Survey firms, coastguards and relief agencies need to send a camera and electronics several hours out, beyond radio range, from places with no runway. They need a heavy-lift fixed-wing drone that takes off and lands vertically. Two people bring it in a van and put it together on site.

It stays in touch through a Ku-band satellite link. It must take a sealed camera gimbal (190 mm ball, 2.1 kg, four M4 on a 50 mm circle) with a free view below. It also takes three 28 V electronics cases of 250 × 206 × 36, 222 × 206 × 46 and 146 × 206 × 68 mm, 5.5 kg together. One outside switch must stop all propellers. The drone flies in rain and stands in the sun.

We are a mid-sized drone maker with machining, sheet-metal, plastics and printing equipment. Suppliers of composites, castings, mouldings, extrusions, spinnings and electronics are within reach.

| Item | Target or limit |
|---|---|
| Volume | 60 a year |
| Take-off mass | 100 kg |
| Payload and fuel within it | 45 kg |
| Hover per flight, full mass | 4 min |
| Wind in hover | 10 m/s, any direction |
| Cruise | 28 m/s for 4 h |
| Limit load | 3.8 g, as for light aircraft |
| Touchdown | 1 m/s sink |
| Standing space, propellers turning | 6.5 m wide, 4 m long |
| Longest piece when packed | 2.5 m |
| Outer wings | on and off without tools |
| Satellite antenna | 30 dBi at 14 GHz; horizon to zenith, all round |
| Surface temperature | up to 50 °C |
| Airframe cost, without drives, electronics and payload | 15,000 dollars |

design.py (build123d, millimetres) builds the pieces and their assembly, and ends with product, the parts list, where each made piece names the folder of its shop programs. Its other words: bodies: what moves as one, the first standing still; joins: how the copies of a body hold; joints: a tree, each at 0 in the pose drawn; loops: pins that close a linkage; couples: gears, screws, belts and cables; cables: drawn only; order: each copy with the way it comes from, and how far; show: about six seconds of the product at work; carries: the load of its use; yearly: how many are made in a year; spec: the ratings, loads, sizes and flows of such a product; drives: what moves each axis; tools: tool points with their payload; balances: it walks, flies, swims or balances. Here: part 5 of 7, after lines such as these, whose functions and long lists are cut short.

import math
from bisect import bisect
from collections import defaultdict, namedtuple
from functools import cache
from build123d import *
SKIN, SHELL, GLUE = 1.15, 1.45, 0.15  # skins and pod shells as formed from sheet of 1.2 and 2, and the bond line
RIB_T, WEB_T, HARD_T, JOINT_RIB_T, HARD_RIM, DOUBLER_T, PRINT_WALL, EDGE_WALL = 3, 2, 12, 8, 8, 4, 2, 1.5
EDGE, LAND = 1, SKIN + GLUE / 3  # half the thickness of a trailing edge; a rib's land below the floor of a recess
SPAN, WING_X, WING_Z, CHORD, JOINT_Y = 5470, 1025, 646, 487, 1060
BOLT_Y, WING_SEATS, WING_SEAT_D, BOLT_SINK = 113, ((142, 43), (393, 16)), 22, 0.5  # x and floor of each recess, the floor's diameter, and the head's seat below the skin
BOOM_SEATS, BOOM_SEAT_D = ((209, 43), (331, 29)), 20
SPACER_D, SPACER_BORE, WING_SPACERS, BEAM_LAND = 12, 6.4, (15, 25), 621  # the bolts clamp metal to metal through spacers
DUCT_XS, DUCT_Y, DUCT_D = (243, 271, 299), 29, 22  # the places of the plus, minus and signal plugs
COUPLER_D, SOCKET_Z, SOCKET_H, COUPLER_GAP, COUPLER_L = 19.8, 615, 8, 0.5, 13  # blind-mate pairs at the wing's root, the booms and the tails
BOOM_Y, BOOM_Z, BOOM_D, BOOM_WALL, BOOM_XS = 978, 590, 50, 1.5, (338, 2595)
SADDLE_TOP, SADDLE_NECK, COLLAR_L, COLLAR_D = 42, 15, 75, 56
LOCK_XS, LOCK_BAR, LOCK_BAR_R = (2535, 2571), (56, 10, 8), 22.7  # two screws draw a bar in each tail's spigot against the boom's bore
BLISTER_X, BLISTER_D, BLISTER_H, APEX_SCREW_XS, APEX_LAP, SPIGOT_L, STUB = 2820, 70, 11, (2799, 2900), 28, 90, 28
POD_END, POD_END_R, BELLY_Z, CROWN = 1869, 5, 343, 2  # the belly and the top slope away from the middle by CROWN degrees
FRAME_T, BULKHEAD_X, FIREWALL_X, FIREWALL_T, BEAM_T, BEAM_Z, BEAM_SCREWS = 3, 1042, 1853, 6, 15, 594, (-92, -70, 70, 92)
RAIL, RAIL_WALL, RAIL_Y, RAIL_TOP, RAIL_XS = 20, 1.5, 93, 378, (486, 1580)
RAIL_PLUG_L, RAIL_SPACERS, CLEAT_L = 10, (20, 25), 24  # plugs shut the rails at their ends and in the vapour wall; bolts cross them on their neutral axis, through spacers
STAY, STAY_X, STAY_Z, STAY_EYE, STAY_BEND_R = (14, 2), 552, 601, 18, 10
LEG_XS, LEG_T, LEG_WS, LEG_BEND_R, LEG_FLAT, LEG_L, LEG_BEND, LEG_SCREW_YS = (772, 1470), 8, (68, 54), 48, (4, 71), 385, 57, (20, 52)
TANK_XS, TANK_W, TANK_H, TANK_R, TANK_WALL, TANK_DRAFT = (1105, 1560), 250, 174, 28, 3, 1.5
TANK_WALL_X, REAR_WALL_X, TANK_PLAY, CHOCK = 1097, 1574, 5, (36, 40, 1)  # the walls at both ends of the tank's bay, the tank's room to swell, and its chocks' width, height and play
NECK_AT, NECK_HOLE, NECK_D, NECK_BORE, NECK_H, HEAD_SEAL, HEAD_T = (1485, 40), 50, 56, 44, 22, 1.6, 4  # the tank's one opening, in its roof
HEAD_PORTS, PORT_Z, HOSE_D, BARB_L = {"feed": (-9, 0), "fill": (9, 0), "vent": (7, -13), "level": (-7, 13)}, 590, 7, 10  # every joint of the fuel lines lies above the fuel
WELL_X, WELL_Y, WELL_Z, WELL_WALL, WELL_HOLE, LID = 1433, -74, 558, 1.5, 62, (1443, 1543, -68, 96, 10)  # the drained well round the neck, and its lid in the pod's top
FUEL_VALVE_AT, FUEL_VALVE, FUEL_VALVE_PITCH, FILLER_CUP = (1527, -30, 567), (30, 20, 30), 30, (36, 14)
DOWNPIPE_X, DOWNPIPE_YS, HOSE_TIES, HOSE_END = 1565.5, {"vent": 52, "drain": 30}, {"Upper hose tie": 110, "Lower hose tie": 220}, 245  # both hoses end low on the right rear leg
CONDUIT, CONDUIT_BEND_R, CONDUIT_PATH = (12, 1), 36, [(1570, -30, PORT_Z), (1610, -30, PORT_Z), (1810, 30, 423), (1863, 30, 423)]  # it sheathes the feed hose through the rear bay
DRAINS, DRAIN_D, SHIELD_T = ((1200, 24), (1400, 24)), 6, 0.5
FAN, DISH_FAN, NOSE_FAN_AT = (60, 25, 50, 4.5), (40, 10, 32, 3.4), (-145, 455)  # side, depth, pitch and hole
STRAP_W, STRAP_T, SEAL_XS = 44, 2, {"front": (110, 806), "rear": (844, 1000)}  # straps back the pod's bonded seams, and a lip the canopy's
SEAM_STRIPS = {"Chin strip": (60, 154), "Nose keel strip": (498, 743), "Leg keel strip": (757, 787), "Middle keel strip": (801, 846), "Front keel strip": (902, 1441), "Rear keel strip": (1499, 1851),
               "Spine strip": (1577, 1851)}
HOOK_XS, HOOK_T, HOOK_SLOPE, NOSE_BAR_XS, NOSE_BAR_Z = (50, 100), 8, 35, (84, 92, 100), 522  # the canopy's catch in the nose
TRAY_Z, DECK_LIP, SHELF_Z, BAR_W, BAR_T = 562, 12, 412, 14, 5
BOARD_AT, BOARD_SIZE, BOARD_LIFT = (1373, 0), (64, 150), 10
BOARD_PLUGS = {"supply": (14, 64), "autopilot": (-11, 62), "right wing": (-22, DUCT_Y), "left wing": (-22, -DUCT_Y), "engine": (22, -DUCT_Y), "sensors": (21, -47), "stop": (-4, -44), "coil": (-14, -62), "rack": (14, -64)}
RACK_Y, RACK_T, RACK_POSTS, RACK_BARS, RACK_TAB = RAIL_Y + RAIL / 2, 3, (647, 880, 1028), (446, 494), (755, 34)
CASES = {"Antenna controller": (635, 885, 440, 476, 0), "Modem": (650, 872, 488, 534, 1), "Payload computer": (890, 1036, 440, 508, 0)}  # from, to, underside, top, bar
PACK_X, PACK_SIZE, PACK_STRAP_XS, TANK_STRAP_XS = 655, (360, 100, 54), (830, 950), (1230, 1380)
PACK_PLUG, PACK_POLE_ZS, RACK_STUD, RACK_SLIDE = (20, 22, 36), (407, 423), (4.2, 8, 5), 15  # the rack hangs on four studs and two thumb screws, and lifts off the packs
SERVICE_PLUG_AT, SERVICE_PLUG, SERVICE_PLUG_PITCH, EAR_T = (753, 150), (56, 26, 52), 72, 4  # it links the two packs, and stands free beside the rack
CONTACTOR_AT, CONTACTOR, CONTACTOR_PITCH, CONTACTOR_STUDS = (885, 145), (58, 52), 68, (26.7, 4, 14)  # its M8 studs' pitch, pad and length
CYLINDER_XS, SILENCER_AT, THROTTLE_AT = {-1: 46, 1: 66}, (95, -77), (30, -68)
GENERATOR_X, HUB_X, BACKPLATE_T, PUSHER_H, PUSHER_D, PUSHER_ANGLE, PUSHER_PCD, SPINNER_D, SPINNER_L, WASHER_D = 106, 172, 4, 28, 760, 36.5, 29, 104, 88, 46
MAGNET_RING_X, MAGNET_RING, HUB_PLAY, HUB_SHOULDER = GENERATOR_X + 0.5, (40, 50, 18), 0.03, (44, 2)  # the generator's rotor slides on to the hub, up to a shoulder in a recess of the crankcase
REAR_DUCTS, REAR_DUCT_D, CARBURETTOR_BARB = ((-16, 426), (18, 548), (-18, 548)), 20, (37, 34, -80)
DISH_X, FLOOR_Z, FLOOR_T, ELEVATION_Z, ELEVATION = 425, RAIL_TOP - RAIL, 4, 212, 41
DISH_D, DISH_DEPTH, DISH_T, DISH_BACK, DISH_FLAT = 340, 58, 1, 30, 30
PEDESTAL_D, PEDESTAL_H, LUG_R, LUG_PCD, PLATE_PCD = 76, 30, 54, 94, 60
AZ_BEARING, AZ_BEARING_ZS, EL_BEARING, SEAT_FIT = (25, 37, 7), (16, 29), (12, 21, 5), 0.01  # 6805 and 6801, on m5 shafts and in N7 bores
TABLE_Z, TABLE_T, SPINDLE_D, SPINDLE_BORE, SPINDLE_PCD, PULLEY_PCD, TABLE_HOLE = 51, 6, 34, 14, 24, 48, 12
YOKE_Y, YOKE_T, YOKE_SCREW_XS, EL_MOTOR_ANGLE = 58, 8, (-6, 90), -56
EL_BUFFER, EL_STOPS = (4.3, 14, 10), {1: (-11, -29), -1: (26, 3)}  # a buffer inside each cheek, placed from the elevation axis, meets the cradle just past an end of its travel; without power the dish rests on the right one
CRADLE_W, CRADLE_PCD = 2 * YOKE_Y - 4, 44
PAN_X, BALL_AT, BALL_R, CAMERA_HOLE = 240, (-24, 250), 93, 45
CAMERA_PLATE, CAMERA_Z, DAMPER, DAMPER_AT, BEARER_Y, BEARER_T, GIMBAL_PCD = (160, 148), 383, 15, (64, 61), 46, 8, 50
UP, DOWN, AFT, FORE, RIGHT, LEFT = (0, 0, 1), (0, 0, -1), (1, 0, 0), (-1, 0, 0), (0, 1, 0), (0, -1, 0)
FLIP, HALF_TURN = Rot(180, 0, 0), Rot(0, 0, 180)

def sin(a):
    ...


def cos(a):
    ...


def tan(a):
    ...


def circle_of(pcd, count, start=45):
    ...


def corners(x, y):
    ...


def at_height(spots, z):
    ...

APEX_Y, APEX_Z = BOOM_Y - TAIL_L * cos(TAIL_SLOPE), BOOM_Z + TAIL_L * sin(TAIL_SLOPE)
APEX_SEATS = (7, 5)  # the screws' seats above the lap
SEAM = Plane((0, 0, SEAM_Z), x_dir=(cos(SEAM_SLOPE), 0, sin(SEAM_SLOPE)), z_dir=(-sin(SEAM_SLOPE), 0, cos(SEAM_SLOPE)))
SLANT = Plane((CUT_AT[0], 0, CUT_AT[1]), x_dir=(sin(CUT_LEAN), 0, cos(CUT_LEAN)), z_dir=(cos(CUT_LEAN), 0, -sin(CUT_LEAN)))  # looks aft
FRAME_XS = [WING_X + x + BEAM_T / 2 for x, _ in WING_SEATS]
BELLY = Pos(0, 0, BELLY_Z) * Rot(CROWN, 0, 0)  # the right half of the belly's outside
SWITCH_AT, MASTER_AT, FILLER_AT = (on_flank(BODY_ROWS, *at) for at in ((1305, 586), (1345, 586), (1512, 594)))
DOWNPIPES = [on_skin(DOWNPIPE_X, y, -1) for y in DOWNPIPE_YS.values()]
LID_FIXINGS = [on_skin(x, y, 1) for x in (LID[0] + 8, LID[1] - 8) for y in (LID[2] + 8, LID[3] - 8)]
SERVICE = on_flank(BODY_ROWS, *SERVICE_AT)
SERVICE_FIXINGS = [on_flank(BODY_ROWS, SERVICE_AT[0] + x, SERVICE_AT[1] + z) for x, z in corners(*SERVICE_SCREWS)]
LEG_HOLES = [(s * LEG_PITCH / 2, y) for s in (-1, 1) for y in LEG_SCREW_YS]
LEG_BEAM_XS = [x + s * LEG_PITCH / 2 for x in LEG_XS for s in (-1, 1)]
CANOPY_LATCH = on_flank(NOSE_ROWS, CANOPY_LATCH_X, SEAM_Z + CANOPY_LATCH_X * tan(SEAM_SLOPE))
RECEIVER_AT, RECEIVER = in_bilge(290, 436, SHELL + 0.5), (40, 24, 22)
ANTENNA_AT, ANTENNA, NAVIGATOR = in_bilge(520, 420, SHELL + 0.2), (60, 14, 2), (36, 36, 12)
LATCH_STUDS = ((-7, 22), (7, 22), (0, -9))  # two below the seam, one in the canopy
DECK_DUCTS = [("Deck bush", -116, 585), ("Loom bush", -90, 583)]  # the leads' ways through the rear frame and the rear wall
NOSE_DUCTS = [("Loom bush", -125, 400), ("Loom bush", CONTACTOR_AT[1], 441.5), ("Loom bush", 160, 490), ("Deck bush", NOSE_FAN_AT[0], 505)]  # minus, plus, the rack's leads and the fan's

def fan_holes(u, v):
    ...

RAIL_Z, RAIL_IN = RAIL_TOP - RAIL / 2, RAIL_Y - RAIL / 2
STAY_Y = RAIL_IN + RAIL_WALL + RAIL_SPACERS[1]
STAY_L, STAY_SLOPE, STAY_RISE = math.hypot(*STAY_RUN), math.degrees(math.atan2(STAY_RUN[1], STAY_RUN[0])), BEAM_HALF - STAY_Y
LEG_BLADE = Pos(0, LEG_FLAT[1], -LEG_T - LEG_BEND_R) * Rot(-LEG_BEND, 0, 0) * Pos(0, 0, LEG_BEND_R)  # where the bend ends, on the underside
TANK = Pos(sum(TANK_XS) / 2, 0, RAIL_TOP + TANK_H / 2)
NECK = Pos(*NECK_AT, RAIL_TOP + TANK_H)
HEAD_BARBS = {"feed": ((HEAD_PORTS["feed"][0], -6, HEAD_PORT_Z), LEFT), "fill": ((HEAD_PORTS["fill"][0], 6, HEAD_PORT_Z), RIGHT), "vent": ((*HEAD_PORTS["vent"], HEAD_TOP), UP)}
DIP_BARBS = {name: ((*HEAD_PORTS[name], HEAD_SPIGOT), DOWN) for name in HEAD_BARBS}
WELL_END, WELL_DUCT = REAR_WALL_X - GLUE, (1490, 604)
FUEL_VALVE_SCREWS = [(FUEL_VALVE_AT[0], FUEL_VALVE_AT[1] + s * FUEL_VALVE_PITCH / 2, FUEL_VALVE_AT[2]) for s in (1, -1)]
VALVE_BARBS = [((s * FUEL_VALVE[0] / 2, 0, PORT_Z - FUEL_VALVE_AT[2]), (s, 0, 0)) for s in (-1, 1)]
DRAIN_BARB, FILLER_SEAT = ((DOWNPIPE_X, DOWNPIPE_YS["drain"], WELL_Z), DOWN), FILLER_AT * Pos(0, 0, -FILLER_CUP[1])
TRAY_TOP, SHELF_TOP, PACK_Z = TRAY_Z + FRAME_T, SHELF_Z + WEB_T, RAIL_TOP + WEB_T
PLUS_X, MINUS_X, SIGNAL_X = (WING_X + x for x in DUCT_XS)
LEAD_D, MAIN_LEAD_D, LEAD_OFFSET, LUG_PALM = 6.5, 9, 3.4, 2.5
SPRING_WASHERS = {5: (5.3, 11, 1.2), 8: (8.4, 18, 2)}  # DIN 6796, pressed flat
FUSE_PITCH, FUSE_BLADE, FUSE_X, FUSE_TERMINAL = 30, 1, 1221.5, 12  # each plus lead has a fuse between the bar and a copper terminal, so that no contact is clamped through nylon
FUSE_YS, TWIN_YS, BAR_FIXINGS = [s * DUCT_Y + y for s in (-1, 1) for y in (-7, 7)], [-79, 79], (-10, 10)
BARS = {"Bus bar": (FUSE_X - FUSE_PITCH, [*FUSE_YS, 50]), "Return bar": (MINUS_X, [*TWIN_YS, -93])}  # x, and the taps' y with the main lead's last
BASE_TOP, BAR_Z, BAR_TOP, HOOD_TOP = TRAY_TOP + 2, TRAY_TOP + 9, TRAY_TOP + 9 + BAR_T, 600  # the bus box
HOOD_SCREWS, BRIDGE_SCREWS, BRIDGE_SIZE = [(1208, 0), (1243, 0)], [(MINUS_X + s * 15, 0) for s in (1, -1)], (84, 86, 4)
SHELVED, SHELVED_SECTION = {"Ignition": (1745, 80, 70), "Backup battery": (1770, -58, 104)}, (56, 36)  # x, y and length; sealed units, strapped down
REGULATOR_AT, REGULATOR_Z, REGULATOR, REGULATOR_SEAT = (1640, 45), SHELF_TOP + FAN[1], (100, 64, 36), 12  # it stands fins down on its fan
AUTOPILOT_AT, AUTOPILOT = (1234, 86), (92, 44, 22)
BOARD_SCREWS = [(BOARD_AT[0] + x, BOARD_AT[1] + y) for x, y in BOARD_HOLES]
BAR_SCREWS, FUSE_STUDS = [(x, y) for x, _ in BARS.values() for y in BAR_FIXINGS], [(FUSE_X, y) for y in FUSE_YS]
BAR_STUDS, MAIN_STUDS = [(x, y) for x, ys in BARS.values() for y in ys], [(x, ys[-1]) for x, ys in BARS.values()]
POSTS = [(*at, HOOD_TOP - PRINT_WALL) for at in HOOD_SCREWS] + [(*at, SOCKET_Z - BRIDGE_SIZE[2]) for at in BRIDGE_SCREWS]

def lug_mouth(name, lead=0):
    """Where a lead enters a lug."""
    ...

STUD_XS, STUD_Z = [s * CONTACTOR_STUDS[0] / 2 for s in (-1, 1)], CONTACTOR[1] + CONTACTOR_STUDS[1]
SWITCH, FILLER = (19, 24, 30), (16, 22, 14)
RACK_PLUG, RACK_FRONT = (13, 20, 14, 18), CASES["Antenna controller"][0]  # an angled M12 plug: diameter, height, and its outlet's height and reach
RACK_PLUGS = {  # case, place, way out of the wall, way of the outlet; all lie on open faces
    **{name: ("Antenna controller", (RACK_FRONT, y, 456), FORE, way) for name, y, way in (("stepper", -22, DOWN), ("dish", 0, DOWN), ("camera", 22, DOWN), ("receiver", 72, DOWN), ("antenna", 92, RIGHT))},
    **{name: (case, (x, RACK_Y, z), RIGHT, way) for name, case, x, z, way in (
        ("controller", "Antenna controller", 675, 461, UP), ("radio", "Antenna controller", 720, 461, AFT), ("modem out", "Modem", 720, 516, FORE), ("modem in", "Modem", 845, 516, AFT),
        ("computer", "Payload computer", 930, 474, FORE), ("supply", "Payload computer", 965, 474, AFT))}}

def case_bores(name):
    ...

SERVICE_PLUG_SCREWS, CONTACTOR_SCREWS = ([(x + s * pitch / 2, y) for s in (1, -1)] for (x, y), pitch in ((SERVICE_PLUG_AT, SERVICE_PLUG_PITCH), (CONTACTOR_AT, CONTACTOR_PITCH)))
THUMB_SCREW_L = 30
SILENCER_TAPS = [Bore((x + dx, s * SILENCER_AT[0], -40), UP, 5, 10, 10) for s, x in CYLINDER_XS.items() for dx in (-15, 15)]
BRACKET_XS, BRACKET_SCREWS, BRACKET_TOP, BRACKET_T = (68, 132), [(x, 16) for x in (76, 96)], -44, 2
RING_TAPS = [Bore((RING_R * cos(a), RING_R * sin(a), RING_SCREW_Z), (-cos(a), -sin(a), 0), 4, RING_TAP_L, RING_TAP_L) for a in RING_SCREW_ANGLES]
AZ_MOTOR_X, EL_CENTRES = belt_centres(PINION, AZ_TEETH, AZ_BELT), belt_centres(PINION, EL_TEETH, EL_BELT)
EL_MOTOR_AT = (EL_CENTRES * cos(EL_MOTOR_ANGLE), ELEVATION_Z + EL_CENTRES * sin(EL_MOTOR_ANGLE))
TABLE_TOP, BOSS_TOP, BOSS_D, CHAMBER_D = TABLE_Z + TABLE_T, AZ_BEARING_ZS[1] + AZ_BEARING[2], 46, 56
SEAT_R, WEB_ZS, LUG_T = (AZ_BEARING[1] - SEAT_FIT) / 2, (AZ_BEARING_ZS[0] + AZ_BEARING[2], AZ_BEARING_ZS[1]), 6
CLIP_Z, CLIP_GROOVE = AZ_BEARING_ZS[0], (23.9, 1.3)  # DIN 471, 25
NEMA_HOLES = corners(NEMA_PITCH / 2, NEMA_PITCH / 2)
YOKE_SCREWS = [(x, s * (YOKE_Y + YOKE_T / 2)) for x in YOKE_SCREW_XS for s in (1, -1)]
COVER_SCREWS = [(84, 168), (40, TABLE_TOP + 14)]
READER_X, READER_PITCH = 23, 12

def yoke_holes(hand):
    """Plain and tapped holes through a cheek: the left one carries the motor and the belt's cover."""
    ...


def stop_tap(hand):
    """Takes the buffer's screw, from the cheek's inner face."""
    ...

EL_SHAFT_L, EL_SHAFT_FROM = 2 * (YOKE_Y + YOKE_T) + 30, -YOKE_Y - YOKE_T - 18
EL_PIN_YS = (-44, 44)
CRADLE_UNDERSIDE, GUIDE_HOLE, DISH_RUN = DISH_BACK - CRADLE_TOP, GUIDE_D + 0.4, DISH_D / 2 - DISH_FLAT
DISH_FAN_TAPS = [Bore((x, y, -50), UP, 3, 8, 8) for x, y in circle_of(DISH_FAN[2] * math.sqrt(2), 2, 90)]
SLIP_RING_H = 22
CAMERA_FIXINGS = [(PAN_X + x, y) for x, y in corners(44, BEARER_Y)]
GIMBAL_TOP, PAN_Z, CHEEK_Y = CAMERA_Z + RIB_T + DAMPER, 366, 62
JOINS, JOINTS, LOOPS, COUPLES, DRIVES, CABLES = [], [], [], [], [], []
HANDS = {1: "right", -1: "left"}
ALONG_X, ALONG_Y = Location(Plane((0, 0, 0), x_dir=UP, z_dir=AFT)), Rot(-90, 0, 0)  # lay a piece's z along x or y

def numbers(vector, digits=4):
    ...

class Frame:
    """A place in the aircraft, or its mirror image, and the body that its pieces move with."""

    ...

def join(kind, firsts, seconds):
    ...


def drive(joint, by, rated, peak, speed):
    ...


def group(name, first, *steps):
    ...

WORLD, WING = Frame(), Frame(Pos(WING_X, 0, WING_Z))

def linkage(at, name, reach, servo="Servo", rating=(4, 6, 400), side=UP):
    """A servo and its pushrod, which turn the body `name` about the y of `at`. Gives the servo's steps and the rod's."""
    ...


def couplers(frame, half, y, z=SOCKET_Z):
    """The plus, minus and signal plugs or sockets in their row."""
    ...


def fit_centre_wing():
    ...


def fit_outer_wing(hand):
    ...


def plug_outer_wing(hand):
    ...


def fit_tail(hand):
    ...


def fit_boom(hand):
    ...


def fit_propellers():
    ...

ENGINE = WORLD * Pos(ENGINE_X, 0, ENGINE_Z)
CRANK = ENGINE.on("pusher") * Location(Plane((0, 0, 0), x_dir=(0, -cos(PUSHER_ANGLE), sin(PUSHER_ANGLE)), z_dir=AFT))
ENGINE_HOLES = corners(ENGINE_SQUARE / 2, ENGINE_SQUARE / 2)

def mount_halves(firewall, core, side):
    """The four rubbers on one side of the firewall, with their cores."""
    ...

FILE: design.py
def fit_engine(firewall):
    throttle = ENGINE * Pos(THROTTLE_AT[0], 0, THROTTLE_AT[1]) * HALF_TURN
    engine = ENGINE.put("Engine") + CRANK.put("Crankshaft") + (throttle.on("throttle") * ALONG_Y * Rot(0, 0, 90)).put("Throttle lever")
    generator = ENGINE.each("Generator stator", [(GENERATOR_X, 0, 0)], ALONG_X) + CRANK.each("Generator rotor", [(0, 0, MAGNET_RING_X)])
    ENGINE.hinge("pusher", "pusher", (0, 0, 0), FORE)
    drive("pusher", engine[:2], 14, 18, 42000)
    set_screws = [(CRANK * Pos(0, 0, MAGNET_RING_X)).screw_in("Set screw M4x6", [tap.at], tap.way) for tap in RING_TAPS]
    fitting, linking = linkage(throttle, "throttle", 37.5, "Throttle servo", (0.5, 1, 600), RIGHT)
    silencers = ENGINE.each("Silencer", [(x, s * SILENCER_AT[0], SILENCER_AT[1]) for s, x in CYLINDER_XS.items()])
    unit = group("engine", engine, ENGINE.step(generator, AFT, 110), ENGINE.screw_in("Cap screw M4x25", [(GENERATOR_X + 18, y, z) for y, z in circle_of(60, 4)], FORE), *set_screws,
                 ENGINE.step(ENGINE.put("Throttle bracket"), DOWN, 20), ENGINE.screw_in("Button screw M4x8", at_height(BRACKET_SCREWS, BRACKET_TOP - BRACKET_T), UP), *fitting, *linking,
                 ENGINE.step(silencers, DOWN, 20), ENGINE.screw_in("Cap screw M5x16", [(*b.at[:2], b.at[2] - 10) for b in SILENCER_TAPS], UP, 75), *hose_clips("carburettor"))
    return [unit, *mount_halves(firewall, "Mount sleeve", AFT), ENGINE.step(["@engine"], AFT, 20), ENGINE.screw_in("Cap screw M6x45", [(6, y, z) for y, z in ENGINE_HOLES], FORE)]


def fit_shelf(shelf):
    boxes, straps, holes = [], [], fan_holes(*REGULATOR_AT)
    for name, (x, y, _) in SHELVED.items():
        boxes += WORLD.each(name, [(x, y, SHELF_TOP)])
        straps += WORLD.each("Shelf strap", [(x, y, 0)])
        join("tie", straps[-1:], boxes[-1:] + shelf)
    inserts, fan, regulator = WORLD.each("Sheet insert", at_height(holes, SHELF_Z)), WORLD.each("Fan", [(*REGULATOR_AT, SHELF_TOP)]), WORLD.each("Generator regulator", [(*REGULATOR_AT, REGULATOR_Z)])
    join("glue", inserts, shelf)
    return [WORLD.step(inserts, DOWN, 10), WORLD.step(boxes + fan, UP, 20), WORLD.step(regulator, UP, 20), WORLD.screw_in("Cap screw M4x45", at_height(holes, REGULATOR_Z + REGULATOR_SEAT), DOWN, 70),
            {"put": straps, "in_place": "tied"}]

def fit_service_hatch(shell):
    """Gives the frame's steps and the cover's. Through it a hand reaches what stands on the shelf."""
    at, fixings = WORLD * SERVICE, [WORLD * place for place in SERVICE_FIXINGS]
    frame, inserts = WORLD.put("Service frame"), [fixing.each("Insert M4", [(0, 0, -SHELL - GLUE - 0.2)]) for fixing in fixings]
    join("glue", frame, shell)
    join("press", sum(inserts, []), frame)
    framing = [group("service frame", frame, *(fixing.step(insert, UP, 10) for fixing, insert in zip(fixings, inserts))), at.step(["@service frame"], DOWN, 30)]
    return framing, [at.step(WORLD.put("Service cover"), UP, 10), *(fixing.screw_in("Button screw M4x8", [(0, 0, 0.02)], DOWN) for fixing in fixings)]


BOARD_TOP = TRAY_TOP + BOARD_LIFT + 1.6
LUG_PLACES = {"Cable lug": [Pos(*at, BAR_TOP + FUSE_BLADE) for at in FUSE_STUDS], "Twin lug": [Pos(MINUS_X, y, BAR_TOP) * Rot(0, 0, math.copysign(90, -y)) for y in TWIN_YS],
              "Main lug": [Pos(*at, BAR_TOP) * HALF_TURN for at in MAIN_STUDS]}
CONTACTOR_LUGS = [Pos(*CONTACTOR_AT, PACK_Z) * Pos(x, 0, STUD_Z) * turn for x, turn in zip(STUD_XS, (HALF_TURN, Location()))]
PACK_YS = {hand: hand * (PACK_SIZE[1] / 2 + 1) for hand in HANDS}


def fit_avionics(frames, shells):
    """Gives the deck's steps, and those of what stands on it, all of which is screwed on from above and is reached through the hatch under the wing."""
    tray, base, pilot, bridge = WORLD.put("Avionics tray"), WORLD.put("Bus base"), WORLD.each("Autopilot", [(*AUTOPILOT_AT, TRAY_TOP)]), WORLD.put("Socket bridge")
    inserts, terminals = WORLD.each("Insert M4", at_height(BAR_SCREWS, BAR_Z) + POSTS), WORLD.each("Fuse terminal", at_height(FUSE_STUDS, BAR_Z))
    bars = [WORLD.each(name, [(x, 0, BAR_Z)])[0] for name, (x, _) in BARS.items()]
    blades = [(FUSE_X - FUSE_PITCH, y) for y in FUSE_YS]
    lugs = [(WORLD * place).put(name)[0] for name, places in LUG_PLACES.items() for place in places]
    seats = {"Button screw M5x8": at_height(blades, BAR_TOP + FUSE_BLADE), "Button screw M5x10": [tuple((place * Pos(0, 0, LUG_PALM)).position) for places in LUG_PLACES.values() for place in places]}
    sockets = [socket for hand in HANDS for socket in couplers(WORLD, "socket", hand * DUCT_Y)]
    join("glue", tray, frames + shells + base + pilot)  # the autopilot sticks on damping tape
    join("press", inserts, base)
    join("glue", terminals, base)
    join("glue", sockets, bridge)
    deck = group("deck", tray, WORLD.step(base + WORLD.each("Standoff", at_height(BOARD_SCREWS, TRAY_TOP)), UP, 20), WORLD.step(inserts + terminals, UP, 10), WORLD.screw_in("Button screw M3x8", at_height(BOARD_SCREWS, TRAY_Z), UP))
    return [deck, WORLD.step(["@deck"], UP, 70)], [
        WORLD.step(bars + pilot, UP, 60), WORLD.screw_in("Button screw M4x10", at_height(BAR_SCREWS, BAR_TOP), DOWN),
        group("socket bridge", bridge, WORLD.step(sockets, UP, 20)), WORLD.step(WORLD.each("Branch fuse", at_height(blades, BAR_TOP)), UP, 20), WORLD.step(lugs[:-2], UP, 20), {"put": lugs[-2:], "path": [[14, 0, 0], [0, 0, 40]]},
        WORLD.step(["@socket bridge"], UP, 30), WORLD.screw_in("Button screw M4x10", at_height(BRIDGE_SCREWS, SOCKET_Z), DOWN), WORLD.step(WORLD.each("Spring washer M5", sum(seats.values(), [])), UP, 15),
        *(WORLD.screw_in(screw, [(x, y, z + SPRING_WASHERS[5][2]) for x, y, z in spots], DOWN) for screw, spots in seats.items()),
        WORLD.step(WORLD.put("Bus hood"), UP, 60), WORLD.screw_in("Button screw M4x8", at_height(HOOD_SCREWS, HOOD_TOP), DOWN),
        WORLD.step(WORLD.each("Power board", [(*BOARD_AT, TRAY_TOP + BOARD_LIFT)]), UP, 60), WORLD.screw_in("Button screw M3x6", at_height(BOARD_SCREWS, BOARD_TOP), DOWN)]


def fit_battery_tray(rails, flank):
    tray, contactor, cover = WORLD.put("Battery tray"), WORLD.each("Contactor", [(*CONTACTOR_AT, PACK_Z)]), WORLD.each("Contactor cover", [(*CONTACTOR_AT, PACK_Z)])
    studs, holes = [WORLD * place for place in CONTACTOR_LUGS], SERVICE_PLUG_SCREWS + CONTACTOR_SCREWS
    stack = {"Contactor lug": 0, "Spring washer M8": LUG_PALM, "Nut M8": LUG_PALM + SPRING_WASHERS[8][2]}
    join("glue", tray, rails + flank)
    join("press", cover, contactor)
    return [group("battery tray", tray, WORLD.step(WORLD.each("Service plug", [(*SERVICE_PLUG_AT, PACK_Z)]) + contactor, UP, 10), WORLD.screw_in("Button screw M4x12", at_height(holes, PACK_Z + EAR_T), DOWN),
                  WORLD.step(WORLD.screws("Lock nut M4", at_height(holes, RAIL_TOP), UP), DOWN, 10),
                  *(WORLD.step([stud.each(name, [(0, 0, z)])[0] for stud in studs], UP, 20) for name, z in stack.items()), WORLD.step(cover, UP, 30)), WORLD.step(["@battery tray"], UP, 160)]


def fit_rails(rails):
    """Gives the steps of the legs' beams, and those of the stays and the rack's studs, which follow the battery tray."""
    bolting, hanging = [], []
    for hand, rail in zip(HANDS, rails):
        side, inner = Frame(mirror=hand), RAIL_IN + RAIL_WALL
        bolting += [side.step(side.each(f"Spacer {RAIL_SPACERS[0]}", [(x, inner, RAIL_Z) for x in LEG_BEAM_XS], ALONG_Y), RIGHT, 25),
                    side.screw_in("Button screw M6x35", [(x, inner + RAIL_SPACERS[0], RAIL_Z) for x in LEG_BEAM_XS], LEFT)]
        stay, insert = side * Pos(STAY_X, STAY_Y, RAIL_Z) * Rot(0, -STAY_SLOPE, 0) * ALONG_Y, side.each("Sheet insert", [(RACK_POSTS[0], RAIL_IN, RAIL_Z)], ALONG_Y)
        join("glue", insert, [rail])
        hanging += [side.step(side.each(f"Spacer {RAIL_SPACERS[1]}", [(STAY_X, inner, RAIL_Z)], ALONG_Y), RIGHT, 25),
                    {"put": stay.put("Nose stay"), "path": [numbers(stay.way(move)) for move in ((0, 0, 1), (-STAY_L, 0, -STAY_RISE), (0, 0, 100))]},
                    stay.screw_in("Button screw M5x12", [(STAY_L, 0, STAY_RISE + STAY[1])], DOWN), stay.screw_in("Button screw M6x40", [(0, 0, STAY[1])], DOWN),
                    side.step(side.each("Rack stud", [(x, RACK_Y, RAIL_Z) for x in RACK_POSTS[1:]], ALONG_Y), RIGHT, 10),
                    side.screw_in("Button screw M4x35", [(x, RACK_Y + RACK_STUD[2], RAIL_Z) for x in RACK_POSTS[1:]], LEFT),
                    side.step(side.screws("Lock nut M6", [(STAY_X, RAIL_IN, RAIL_Z)], RIGHT) + side.screws("Lock nut M4", [(x, RAIL_IN, RAIL_Z) for x in RACK_POSTS[1:]], RIGHT) + insert, LEFT, 15)]
    return bolting, hanging


def fit_rack(rails):
    """The packs and the rack go into the finished nose, and come out the same way."""
    packs, plugs = (WORLD.each(name, [(x, y, PACK_Z) for y in PACK_YS.values()]) for name, x in (("Lift battery", PACK_X + PACK_SIZE[0] / 2), ("Pack plug", PACK_X)))
    straps, sides = WORLD.each("Battery strap", [(x, 0, 0) for x in PACK_STRAP_XS]), [Frame(mirror=hand) for hand in HANDS]
    join("tie", straps, packs + rails)
    JOINS.extend([a, b, "press"] for a, b in zip(plugs, packs))
    cheeks = [side.each("Rack side", [(0, RACK_Y + RACK_T / 2, 0)]) for side in sides]
    screws = [side.screw_in("Button screw M4x10", [(b.at[0], RACK_Y + RACK_T, b.at[2]) for name in CASES for b in case_bores(name)[::2]], LEFT) for side in sides]
    rack = group("rack", cheeks[0], WORLD.step([WORLD.put(name)[0] for name in CASES], LEFT, 20), screws[0], WORLD.step(cheeks[1], LEFT, 20), screws[1])
    leads = [(case, WORLD * Location(Plane(at, x_dir=way, z_dir=out))) for case, at, out, way in RACK_PLUGS.values()]
    return [WORLD.step(packs, UP, 300), WORLD.step(plugs, FORE, 20), {"put": straps, "in_place": "tied"}, rack, {"put": ["@rack"], "path": [[-RACK_SLIDE, 0, 0], [0, 0, 300]]},
            *(from_above(side.step(side.screws("Thumb screw", [(RACK_POSTS[0], RACK_Y + RACK_T, RAIL_Z)], LEFT), RIGHT, THUMB_SCREW_L + 10), 300) for side in sides),
            *(from_above(lead.step(lead.put("Rack plug"), UP, 32 if case == "Payload computer" else 20), 300) for case, lead in leads)]


DISH = WORLD * Pos(DISH_X, 0, FLOOR_Z)
TABLE = DISH.on("turntable")
CRADLE = DISH.on("dish") * Pos(0, 0, ELEVATION_Z) * Rot(0, ELEVATION - 90, 0)
EL_MOTOR = TABLE * Pos(EL_MOTOR_AT[0], -YOKE_Y, EL_MOTOR_AT[1]) * Rot(90, 0, 0)
AZ_BELT_Z, EL_BELT_Z, YOKE_OUT = TABLE_Z - 6.5, YOKE_T + 11.5, YOKE_Y + YOKE_T


def belt_drive(name, face, belt_z, wall, pulley, belt, rating):
    """A stepper whose flange lies on `face`, with its pinion; gives their steps."""
    rotor = face.on(f"{name} rotor")
    motor, pinion = face.put(f"{name.capitalize()} stepper") + rotor.put(f"{name.capitalize()} stepper shaft"), rotor.each("Pinion", [(0, 0, belt_z)])
    face.hinge(f"{name} rotor", rotor.body, (0, 0, 0), UP)
    COUPLES.append({"follows": f"{name} rotor", "drive": f"dish {name}", "between": pinion + pulley, "belt": belt[0]})
    drive(f"dish {name}", motor, *rating, 60)
    return [face.step(motor, DOWN, 30), face.screw_in(f"Button screw M3x{6 if wall < 5 else 12}", at_height(NEMA_HOLES, wall), DOWN), face.step(pinion, UP, 20), rotor.screw_in("Set screw M3x4", [(6, 0, belt_z - 7.5)], FORE)]


def fit_dish(floor):
    DISH.hinge("dish azimuth", TABLE.body, (0, 0, 0), UP)
    TABLE.hinge("dish elevation", CRADLE.body, (0, 0, ELEVATION_Z), RIGHT, (-ELEVATION, 90 - ELEVATION))
    shaft = (CRADLE * Pos(0, EL_SHAFT_FROM, 0) * Location(Plane((0, 0, 0), x_dir=DOWN, z_dir=RIGHT))).put("Elevation shaft")
    top = (0, 0, DISH_BACK + DISH_T)
    feed, lens, splash = (CRADLE.each(name, [top]) for name in ("Feed", "Feed lens", "Splash plate"))
    join("glue", lens, feed + splash)
    reflector = group("reflector", CRADLE.put("Dish cradle"), CRADLE.step(CRADLE.put("Transceiver"), DOWN, 60), CRADLE.step(CRADLE.each("Reflector", [top]), UP, 20), *(CRADLE.step(part, UP, 20) for part in (feed, lens, splash)),
                      CRADLE.screw_in("Cap screw M4x25", at_height(circle_of(CRADLE_PCD, 4), CRADLE_UNDERSIDE - 4), UP, 110), CRADLE.step(shaft, LEFT, EL_SHAFT_L), CRADLE.screw_in("Cap screw M4x12", [(0, y, -9) for y in EL_PIN_YS], UP),
                      CRADLE.step(CRADLE.each("Dish fan", [(0, 0, -50 - DISH_FAN[1])], Rot(0, 0, 45)), DOWN, 10), CRADLE.screw_in("Button screw M3x16", [(*b.at[:2], b.at[2] - DISH_FAN[1]) for b in DISH_FAN_TAPS], UP))
    cheeks = {}
    for hand, side in HANDS.items():
        cheek, seat = TABLE.each(f"Yoke cheek {side}", [(0, hand * (YOKE_Y + YOKE_T / 2), 0)]), [(0, hand * YOKE_OUT, ELEVATION_Z)]
        rings = TABLE.screws("Bearing 6801 outer", seat, (0, hand, 0)) + DISH.on("dish").screws("Bearing 6801 inner", seat, (0, hand, 0))
        join("press", rings[:1], cheek)
        join("press", rings[1:], shaft)
        stop = TABLE * Pos(0, hand * (YOKE_Y + YOKE_T / 2), 0) * Location(Plane(stop_tap(hand).at, z_dir=(0, -hand, 0)))
        buffered = group(f"{side} cheek", cheek, stop.step(stop.put("Elevation buffer"), UP, 10), stop.screw_in("Cap screw M4x16", [(0, 0, EL_BUFFER[2])], DOWN))
        cheeks[hand] = [buffered, TABLE.step([f"@{side} cheek"], (0, hand, 0), 30), TABLE.screw_in("Countersunk screw M4x16", [(x, y, TABLE_Z) for x, y in YOKE_SCREWS if y * hand > 0], UP)], TABLE.step(rings, (0, hand, 0), 26)
    belt_plane = TABLE * Pos(0, -YOKE_Y - EL_BELT_Z, ELEVATION_Z) * Rot(90, 0, 0) * Rot(0, 0, EL_MOTOR_ANGLE)
    el_pulley, el_belt = belt_plane.on("dish").put("Elevation pulley"), belt_plane.put("Elevation belt")
    el_encoder = DISH.on("dish").each("Elevation encoder ring", [(0, YOKE_OUT + 0.5, ELEVATION_Z)], ALONG_Y) + TABLE.each("Elevation encoder", [(READER_X, YOKE_OUT, ELEVATION_Z)], ALONG_Y)
    spindle, az_pulley = TABLE.put("Spindle"), TABLE.each("Azimuth pulley", [(0, 0, AZ_BELT_Z)], FLIP)
    table, bush = TABLE.put("Turntable"), TABLE.each("Turntable bush", [(0, 0, TABLE_TOP)])
    join("glue", el_encoder[:1], shaft)
    join("press", bush, table)
    pedestal, az_belt = DISH.put("Pedestal"), DISH.each("Azimuth belt", [(0, 0, AZ_BELT_Z)])
    lower, upper = (DISH.each("Bearing 6805 outer", [(0, 0, z)]) + TABLE.each("Bearing 6805 inner", [(0, 0, z)]) for z in AZ_BEARING_ZS)
    for rings in (lower, upper):
        join("press", rings[:1], pedestal)
        join("press", rings[1:], spindle)
    clip = TABLE.each("Circlip", [(0, 0, CLIP_Z - 1.2)])
    az_encoder = TABLE.each("Azimuth encoder ring", [(0, 0, 8)]) + DISH.each("Azimuth encoder", [(-20.5, 0, 8)])
    slip_ring = DISH.put("Slip ring stator") + TABLE.each("Slip ring rotor", [(0, 0, SLIP_RING_H + 0.1)])
    for kind, a, b in (("snap", clip, spindle), ("glue", az_encoder[:1], spindle), ("glue", az_encoder[1:], pedestal), ("glue", slip_ring[:1], pedestal), ("glue", slip_ring[1:], spindle)):
        join(kind, a, b)
    # The upper bearing is pressed on to the bare spindle by its inner ring, then into the pedestal by its outer ring; the lower one by both rings, with spindle and boss on a stepped anvil
    journal = group("spindle", spindle, DISH.step(upper, DOWN, 35))
    base = group("dish base", pedestal, DISH.step(["@spindle"], UP, 35), DISH.step(lower, DOWN, 25), DISH.step(clip, DOWN, 20),
                 DISH.step(DISH.put("Motor plate"), UP, 10), DISH.screw_in("Button screw M3x8", at_height(circle_of(PLATE_PCD, 4), PEDESTAL_H + 3), DOWN),
                 *belt_drive("azimuth", DISH * Pos(AZ_MOTOR_X, 0, PEDESTAL_H), AZ_BELT_Z - PEDESTAL_H, 3, az_pulley, az_belt, (1.2, 1.6)), DISH.step(az_encoder, DOWN, 20), DISH.step(slip_ring, DOWN, 40))
    head = group("dish", table, TABLE.step(bush, UP, 10), TABLE.step(az_pulley, DOWN, 50), DISH.step(["@dish base"], DOWN, 20),
                 TABLE.screw_in("Button screw M3x12", at_height(circle_of(SPINDLE_PCD, 4) + circle_of(PULLEY_PCD, 3, 0), TABLE_TOP), DOWN),
                 {"put": az_belt, "in_place": "wound"},  # the closed belt is laid round the boss before the base goes under the turntable, and only now worked on to its pulleys
                 *cheeks[-1][0], *belt_drive("elevation", EL_MOTOR, EL_BELT_Z, YOKE_T, el_pulley, el_belt, (1, 1.3)), cheeks[-1][1], TABLE.step(["@reflector"], RIGHT, 30), *cheeks[1][0], cheeks[1][1],
                 TABLE.step(el_encoder, RIGHT, 15), TABLE.screw_in("Button screw M3x12", [(x, YOKE_OUT + 6, z) for x, z in yoke_holes(1)[1]], LEFT),
                 TABLE.step(el_pulley, LEFT, 20), belt_plane.on("dish").screw_in("Set screw M3x6", [(EL_BEARING[0] / 2 + 6, 0, -7.5)], FORE), {"put": el_belt, "in_place": "wound"},
                 TABLE.step(TABLE.each("Belt cover", [(0, -YOKE_OUT, 0)]), LEFT, 25), TABLE.screw_in("Button screw M3x8", [(x, -YOKE_OUT - 3, z) for x, z in COVER_SCREWS], RIGHT))
    inserts = DISH.each("Floor insert", at_height(circle_of(LUG_PCD, 4), -FLOOR_T))
    join("glue", inserts, floor)
    screws = [{"put": DISH.screws("Button screw M4x12", [(x, y, LUG_T) for x, y in circle_of(LUG_PCD, 4) if y * hand > 0], DOWN), "path": [[0, 0, 13], [0, 250 * hand, 0]]} for hand in HANDS]
    return [DISH.step(inserts, DOWN, 10), reflector, journal, base, head, DISH.step(["@dish"], UP, 30), *screws]


def fit_camera(bearers):
    pan, dampers = WORLD * Pos(PAN_X, 0, 0), corners(*DAMPER_AT)
    gimbal = pan.put("Gimbal base") + pan.on("camera yoke").put("Gimbal yoke") + pan.on("camera").each("Camera ball", [(BALL_AT[0], 0, BALL_AT[1])])
    pan.hinge("camera pan", "camera yoke", (0, 0, PAN_Z), UP)
    pan.on("camera yoke").hinge("camera tilt", "camera", (BALL_AT[0], 0, BALL_AT[1]), RIGHT, (-110, 20))
    drive("camera pan", gimbal[:2], 0.3, 0.6, 90)
    drive("camera tilt", gimbal[1:], 0.2, 0.4, 90)
    inserts = [WORLD.each("Insert M3", [(x, y, CAMERA_Z) for x, y in CAMERA_FIXINGS if y * hand > 0]) for hand in HANDS]
    for pair, bearer in zip(inserts, bearers):
        join("press", pair, [bearer])
    return [WORLD.step(sum(inserts, []), UP, 10), group("camera mount", pan.each("Camera plate lower", [(0, 0, CAMERA_Z)]), pan.step(pan.each("Camera damper", at_height(dampers, CAMERA_Z + RIB_T)), UP, 10), pan.screw_in("Button screw M4x8", at_height(dampers, CAMERA_Z), UP)),
            pan.step(["@camera mount"], UP, 20), WORLD.screw_in("Button screw M3x8", at_height(CAMERA_FIXINGS, CAMERA_Z + RIB_T), DOWN),
            pan.step(pan.each("Camera plate upper", [(0, 0, GIMBAL_TOP)]), UP, 20), pan.screw_in("Button screw M4x8", at_height(dampers, GIMBAL_TOP + RIB_T), DOWN), pan.step(gimbal, DOWN, 70),
            pan.step(pan.each("Gimbal cap", [(0, 0, GIMBAL_TOP + RIB_T)]), UP, 20), pan.screw_in("Button screw M4x16", at_height(circle_of(GIMBAL_PCD, 4), GIMBAL_TOP + RIB_T + 5), DOWN, 40)]


def panel_unit(place, name, d, wall=SHELL, crown=0.05):
    """crown: what the wall's curve adds on either side."""
    at = WORLD * place
    return [at.step(at.each(name, [(0, 0, crown)]), UP, 35), at.step(at.each(f"Panel nut M{d}", [(0, 0, -wall - crown)], FLIP), DOWN, 35)]


def on_barb(frame, at, way):
    """The frame of a barb, whose z runs from its root to its tip."""
    return frame * Location(Plane(at, z_dir=way))


BARBS = {**{name: on_barb(WORLD * NECK, *place) for name, place in HEAD_BARBS.items()}, **{f"inner {name}": on_barb(WORLD * NECK, *place) for name, place in DIP_BARBS.items()},
         **{name: on_barb(WORLD * Pos(*FUEL_VALVE_AT), *place) for name, place in zip(("valve in", "valve out"), VALVE_BARBS)}, "drain": on_barb(WORLD, *DRAIN_BARB),
         "filler": on_barb(WORLD * FILLER_SEAT, (0, 0, -FILLER[2]), DOWN), "carburettor": on_barb(ENGINE, CARBURETTOR_BARB, FORE)}


def hose_clips(*names):
    return [BARBS[name].step(BARBS[name].put("Hose clip"), UP, BARB_L) for name in names]


def from_above(step, rise):
    """The same step for a piece that is first lowered into an open bay."""
    return {"put": step["put"], "path": [numbers(Vector(step["from"]) * step["travel"]), [0, 0, rise]]}


def bush_in(place, name, wall):
    at = WORLD * place
    bush = at.put(name)
    join("press", bush, wall)
    return at.step(bush, UP, 10)


def bushes_in(x, ducts, wall):
    return [bush_in(Pos(x, y, z) * ALONG_X, name, wall) for name, y, z in ducts]


def fit_fuel(rails, walls, shells):
    """Gives the steps of the tank, those of its head and valve, which go in through the well's lid, and the well."""
    tank, neck, well = (WORLD * TANK).put("Fuel tank"), (WORLD * NECK).put("Tank neck"), WORLD.put("Fuel well")
    straps, seal = WORLD.each("Tank strap", [(x, 0, 0) for x in TANK_STRAP_XS]), WORLD.each("Well seal", [(*NECK_AT, WELL_Z + WELL_WALL)])
    chocks = [WORLD.each("Tank chock", [(x, s * RAIL_Y, RAIL_Z) for s in HANDS], turn) for x, turn in zip(TANK_XS, (HALF_TURN, Location()))]
    fixings = [WORLD * place for place in LID_FIXINGS]
    inserts = [fixing.each("Insert M4", [(0, 0, -SHELL - GLUE - 0.2)]) for fixing in fixings] + [WORLD.each("Insert M3", FUEL_VALVE_SCREWS)]
    join("tie", straps, tank)
    join("glue", straps, rails)  # the straps only pass under the rails and are pulled tight
    join("weld", neck, tank)
    join("press", sum(inserts, seal), well)
    join("glue", well, walls[1:] + shells)
    join("glue", chocks[0], walls[:1])
    JOINS.extend([chock, rail, "glue"] for pair in chocks for chock, rail in zip(pair, rails))
    (filler, nut), (clip,) = panel_unit(FILLER_SEAT, "Filler valve", FILLER[0], WELL_WALL, 0), hose_clips("filler")
    tanking = [WORLD.step(chocks[0], UP, 20), group("tank", tank, WORLD.step(neck, UP, 10)), WORLD.step(["@tank"], AFT, 480), {"put": straps, "in_place": "tied"}, WORLD.step(chocks[1], AFT, 40), WORLD.step(walls[1:], AFT, 20),
               group("well", well, *(at.step(insert, UP, 10) for at, insert in zip([*fixings, WORLD], inserts)), WORLD.step(seal, UP, 10), filler, *(from_above({**step, "travel": 50}, 70) for step in (nut, clip)),
                     bush_in(Pos(WELL_DUCT[0], WELL_Y, WELL_DUCT[1]) * Rot(90, 0, 0), "Deck bush", well), *hose_clips("drain"))]
    top, valve = WORLD * NECK, WORLD.each("Fuel valve", [FUEL_VALVE_AT])
    plumbing = [group("fuel valve", valve, *hose_clips("valve in", "valve out")), {"put": ["@fuel valve"], "path": [[-16, 0, 0], [0, 0, 70]]},
                WORLD.screw_in("Button screw M3x8", [(x, y, z + 3) for x, y, z in FUEL_VALVE_SCREWS], DOWN), top.step(top.put("Tank gasket"), UP, 60),
                group("tank head", top.put("Tank head"), *hose_clips(*(f"inner {name}" for name in DIP_BARBS))), top.step(["@tank head"], UP, 250), top.step(top.put("Neck nut"), UP, 70), *hose_clips(*HEAD_BARBS),
                WORLD.step(WORLD.put("Well lid"), UP, 10), *(fixing.screw_in("Button screw M4x8", [(0, 0, 0.02)], DOWN) for fixing in fixings)]
    return tanking, plumbing, well


def latch_frame(hand):
    return Frame(CANOPY_LATCH, hand)


def leg_root(x, hand):
    return WORLD * Pos(x, 0, 0) * Rot(0, 0, 90 - 90 * hand) * BELLY


HOSE_LEG, CONDUIT_EXIT = leg_root(LEG_XS[1], 1) * LEG_BLADE, Pos(POD_END, 0, 0) * Rot(0, 0, CROWN) * Pos(0, *CONDUIT_PATH[-1][1:]) * ALONG_X

def fit_pod(firewall):
    rails = [WORLD.each("Keel rail", [(0, s * RAIL_Y, RAIL_Z)], turn)[0] for s, turn in zip(HANDS, (Location(), FLIP))]
    plugs = [WORLD.each("Rail plug", [(x, s * RAIL_Y, RAIL_Z) for s in HANDS], ALONG_X) for x in (TANK_WALL_X + WEB_T / 2, RAIL_XS[1] - RAIL_PLUG_L / 2, RAIL_XS[0] + RAIL_PLUG_L / 2)]
    cleats = WORLD.each("Rail cleat", [(FRAME_XS[1], s * RAIL_Y, RAIL_Z) for s in HANDS])
    frames, bulkhead, panel = WORLD.put("Wing frame front") + WORLD.put("Wing frame rear"), WORLD.put("Front bulkhead"), WORLD.put("Bulkhead panel")
    leg_beams, wing_beams = WORLD.each("Leg beam", [(x, 0, 0) for x in LEG_BEAM_XS]), WORLD.each("Wing beam", [(x - BEAM_T / 2, 0, 0) for x in FRAME_XS])
    walls, deck = WORLD.put("Vapour wall") + WORLD.put("Rear wall"), WORLD.put("Front deck")
    floor, bearers = WORLD.put("Nose floor"), WORLD.each("Bearer", [(0, s * BEARER_Y, 0) for s in HANDS])
    shelf, conduit, seat = WORLD.put("Rear shelf"), WORLD.put("Fuel conduit"), WORLD.put("Wing seat")
    spacers = [spacer for (x, _), length in zip(WING_SEATS, WING_SPACERS) for spacer in WORLD.each(f"Spacer {length}", [(WING_X + x, s * BOLT_Y, BEAM_LAND) for s in HANDS])]
    body, nose = ({hand: WORLD.put(f"{name} {side}") for hand, side in HANDS.items()} for name in ("Body half", "Nose half"))
    bodies, noses = body[1] + body[-1], nose[1] + nose[-1]
    *nose_strips, front_keel, rear_keel, spine, strap, bar = (WORLD.put(name) for name in (*SEAM_STRIPS, "Joint strap", "Nose bar"))
    nose_strips, receiver, antenna = sum(nose_strips, []), (WORLD * RECEIVER_AT).put("Satellite receiver"), (WORLD * ANTENNA_AT).put("Radio antenna")
    (framing, covering), (decking, equipping), (bolting, hanging), (tanking, plumbing, well) = fit_service_hatch(body[1]), fit_avionics(frames, bodies), fit_rails(rails), fit_fuel(rails, walls, bodies)
    fan_screws = fan_holes(*NOSE_FAN_AT)
    fan_inserts = WORLD.screws("Sheet insert", [(BULKHEAD_X + WEB_T, y, z) for y, z in fan_screws], AFT)
    join("glue", rails, frames + bulkhead + walls + floor)
    join("glue", front_keel, frames + bulkhead + walls[:1])
    join("glue", bodies, frames + bulkhead + walls + deck + firewall + shelf + seat + wing_beams + leg_beams[2:] + front_keel + rear_keel + spine + strap)
    join("glue", noses, leg_beams[:2] + bar + nose_strips + strap)
    JOINS.extend([piece, rail, "glue"] for pair in (*plugs, cleats) for piece, rail in zip(pair, rails))
    for a, b in ((panel + fan_inserts, bulkhead), (deck, walls[:1] + frames[:1]), (spacers, seat), (bearers, floor), (firewall, shelf + conduit), (cleats, frames[1:]), (walls[1:], rear_keel + shelf + conduit), (conduit, well),
                 (body[1], body[-1] + nose[1]), (nose[-1], body[-1] + nose[1] + bearers[1:]), (nose[1], bearers[:1] + receiver + antenna)):
        join("glue", a, b)
    steps = [{"put": leg_beams[3:]}, WORLD.step(rails, UP, 25), WORLD.step(plugs[0] + plugs[1], AFT, 490), WORLD.step(plugs[2], FORE, 15), WORLD.step(frames + walls[:1] + bulkhead, FORE, 950),
             WORLD.step(panel + fan_inserts, AFT, 20), *bushes_in(BULKHEAD_X + WEB_T, NOSE_DUCTS, bulkhead),
             WORLD.step(WORLD.screws("Fan", [(BULKHEAD_X, *NOSE_FAN_AT)], AFT), FORE, 10), WORLD.screw_in("Button screw M4x35", [(BULKHEAD_X - FAN[1], y, z) for y, z in fan_screws], AFT),
             WORLD.step(leg_beams[:3] + front_keel + cleats, DOWN, 40), *bolting, *tanking, WORLD.step(rear_keel, DOWN, 20), *bushes_in(REAR_WALL_X + WEB_T, DECK_DUCTS, walls[1:]),
             WORLD.step(deck, UP, 70), *decking, WORLD.step(wing_beams, UP, 40), WORLD.screw_in("Button screw M5x16", [(x + FRAME_T, y, BEAM_Z + 12) for x in FRAME_XS for y in BEAM_SCREWS], FORE), *equipping,
             *bushes_in(FRAME_XS[1] + FRAME_T, DECK_DUCTS, frames[1:]), WORLD.step(["@well"], UP, 80),
             *fit_battery_tray(rails, nose[1]), *hanging, WORLD.step(floor, DOWN, 20), WORLD.step(bearers, DOWN, 35), *fit_dish(floor), *fit_camera(bearers),
             group("firewall", firewall, WORLD.step(shelf, FORE, 20), *mount_halves(firewall, "Mount nut", FORE), *bushes_in(FIREWALL_X + FIREWALL_T, [("Firewall bush", *at) for at in REAR_DUCTS], firewall),
                   *fit_shelf(shelf), WORLD.step(conduit, FORE, 15)), WORLD.step(["@firewall"], AFT, 60),
             group("right body", body[1], WORLD.step(spine, DOWN, 20), *framing, *panel_unit(SWITCH_AT, "Stop switch", SWITCH[0]), *panel_unit(MASTER_AT, "Master switch", SWITCH[0])),
             WORLD.step(["@right body"], RIGHT, 240), WORLD.step(body[-1], LEFT, 220), *(bush_in(place, "Deck bush", body[1]) for place in (*DOWNPIPES, CONDUIT_EXIT)),
             {"put": strap, "path": [[-45, 0, 0], [0, 0, -20], [-220, 0, 0], numbers(SLANT.x_dir * -330)]}, WORLD.step(seat, UP, 20), WORLD.step(spacers, UP, 30), *covering, *plumbing]
    for hand, side in HANDS.items():
        latch, rear = latch_frame(hand), Frame(Pos(POD_END, 0, 0) * Rot(0, 0, 90 + CROWN), hand)
        shield, seals = rear.each("Heat shield", [(0, -(SHIELD_T + GLUE) / 2, 0)]), [WORLD.put(f"Canopy seal {end} {side}")[0] for end in SEAL_XS]
        join("glue", shield, body[hand])
        join("glue", seals, nose[hand])
        steps.append(WORLD.step(shield, AFT, 10))
        catch = latch.step(latch.each("Canopy latch", [(0, 0, -SHELL - 0.08)], Location() if hand > 0 else HALF_TURN), DOWN, 10)
        lining = [(WORLD * RECEIVER_AT).step(receiver + antenna, UP, 20), WORLD.step(nose_strips, UP, 20)] * (hand > 0)
        steps += [group(f"{side} nose", nose[hand], catch, latch.screw_in("Button screw M3x6", at_height(LATCH_STUDS[:2], GLUE), DOWN), WORLD.step(seals, (0, -hand, 0), 20), *lining),
                  WORLD.step([f"@{side} nose"], (0, hand, 0), 240)]
        for x in LEG_XS:
            root = leg_root(x, hand)
            leg, end = root.put("Leg"), root * LEG_BLADE * Pos(0, LEG_L, 0)
            foot = end.put("Foot")
            join("glue", foot, leg)
            steps += [root.step(leg, DOWN, 20), root.screw_in("Button screw M6x20", at_height(LEG_HOLES, -LEG_T), UP), end.step(foot, RIGHT, 15)]
            if (x, hand) == (LEG_XS[1], 1):
                ties = [HOSE_LEG.each(name, [(0, y, 0)])[0] for name, y in HOSE_TIES.items()]
                join("tie", ties, leg)
                steps.append({"put": ties, "in_place": "tied"})
    return steps + [{"put": bar, "path": [[40, 0, 0], [0, 0, 100]]}, *fit_rack(rails)]


def fit_aircraft():
    firewall = WORLD.put("Firewall")
    steps = [*fit_pod(firewall), *fit_engine(firewall), fit_centre_wing(), WING.step(["@centre wing"], UP, 60)]
    steps += [WING.screw_in(f"Cap screw M6x{length}", [(x, s * BOLT_Y, floor - LAND - BOLT_SINK) for s in HANDS], DOWN) for (x, floor), length in zip(WING_SEATS, (80, 55))]
    for hand, side in HANDS.items():
        steps += [*fit_boom(hand), WING.step([f"@{side} boom"], DOWN, 60)]
        steps += [WING.screw_in(f"Button screw M6x{length}", [(x, hand * BOOM_Y, floor - LAND)], DOWN) for (x, floor), length in zip(BOOM_SEATS, (70, 55))]
        steps += [fit_outer_wing(hand), *plug_outer_wing(hand), fit_tail(hand), WORLD.step([f"@{side} tail"], AFT, 260), WORLD.screw_in("Button screw M5x12", [(x, hand * BOOM_Y, BOOM_Z - COLLAR_D / 2) for x in LOCK_XS], UP)]
    steps += [WORLD.screw_in(f"Button screw M4x{5 + seat}", [(x, 0, APEX_Z + seat)], DOWN) for x, seat in zip(APEX_SCREW_XS, APEX_SEATS)]
    canopy, hook = WORLD.put("Canopy"), WORLD.put("Canopy hook")
    join("glue", hook, canopy)
    steps += [group("canopy", canopy, WORLD.step(hook, DOWN, 130)), {"put": ["@canopy"], "path": [numbers(Vector(-cos(HOOK_SLOPE), 0, sin(HOOK_SLOPE)) * 16), numbers(SEAM.z_dir * 260)]}]
    steps += [*(latch_frame(hand).screw_in("Button screw M3x6", at_height(LATCH_STUDS[2:], GLUE), DOWN) for hand in HANDS)]
    return steps + fit_propellers()


ORDER = fit_aircraft()


# ---------------------------------------------------------------- cables and hoses
# Apart from the lift rail and the spark leads, a cable is one sheath with all its cores, the return among them

RED, BLACK, GREY, HOSE = "red rubber", "black rubber", "grey rubber", "yellow rubber"


def bends(d, points, body):
    """Straight runs through the points, with a bend of 3.4 diameters at each corner."""
    spots = [Vector(p) for p in points]
    ways = [(b - a).normalized() for a, b in zip(spots, spots[1:])]
    marks = [(spots[0], ways[0])]
    for corner, u, v in zip(spots[1:], ways, ways[1:]):
        reach = 3.4 * d * tan(u.get_angle(v) / 2)
        marks += [(corner - u * reach, u), (corner + v * reach, v)]
    return [[body, numbers(at, 2), numbers(way)] for at, way in marks + [(spots[-1], ways[-1])]]


def cable(d, finish, *points, body="airframe"):
    CABLES.append({"d": d, "finish": finish, "through": bends(d, points, body)})


def from_board(plug, top, dy=0):
    x, y = BOARD_PLUGS[plug]
    return [(BOARD_AT[0] + x, BOARD_AT[1] + y + dy, z) for z in (BOARD_TOP, top)]


def from_rack(plug):
    _, at, out, way = RACK_PLUGS[plug]
    return Vector(at) + Vector(out) * RACK_PLUG[2] + Vector(way) * RACK_PLUG[3]


def from_lug(name, place, lead=0):
    return (WORLD * place).point(*lug_mouth(name, lead))


SOCKET_BACK, PLUG_BACK = SOCKET_Z - SOCKET_H, SOCKET_Z + SOCKET_H + COUPLER_GAP + COUPLER_L
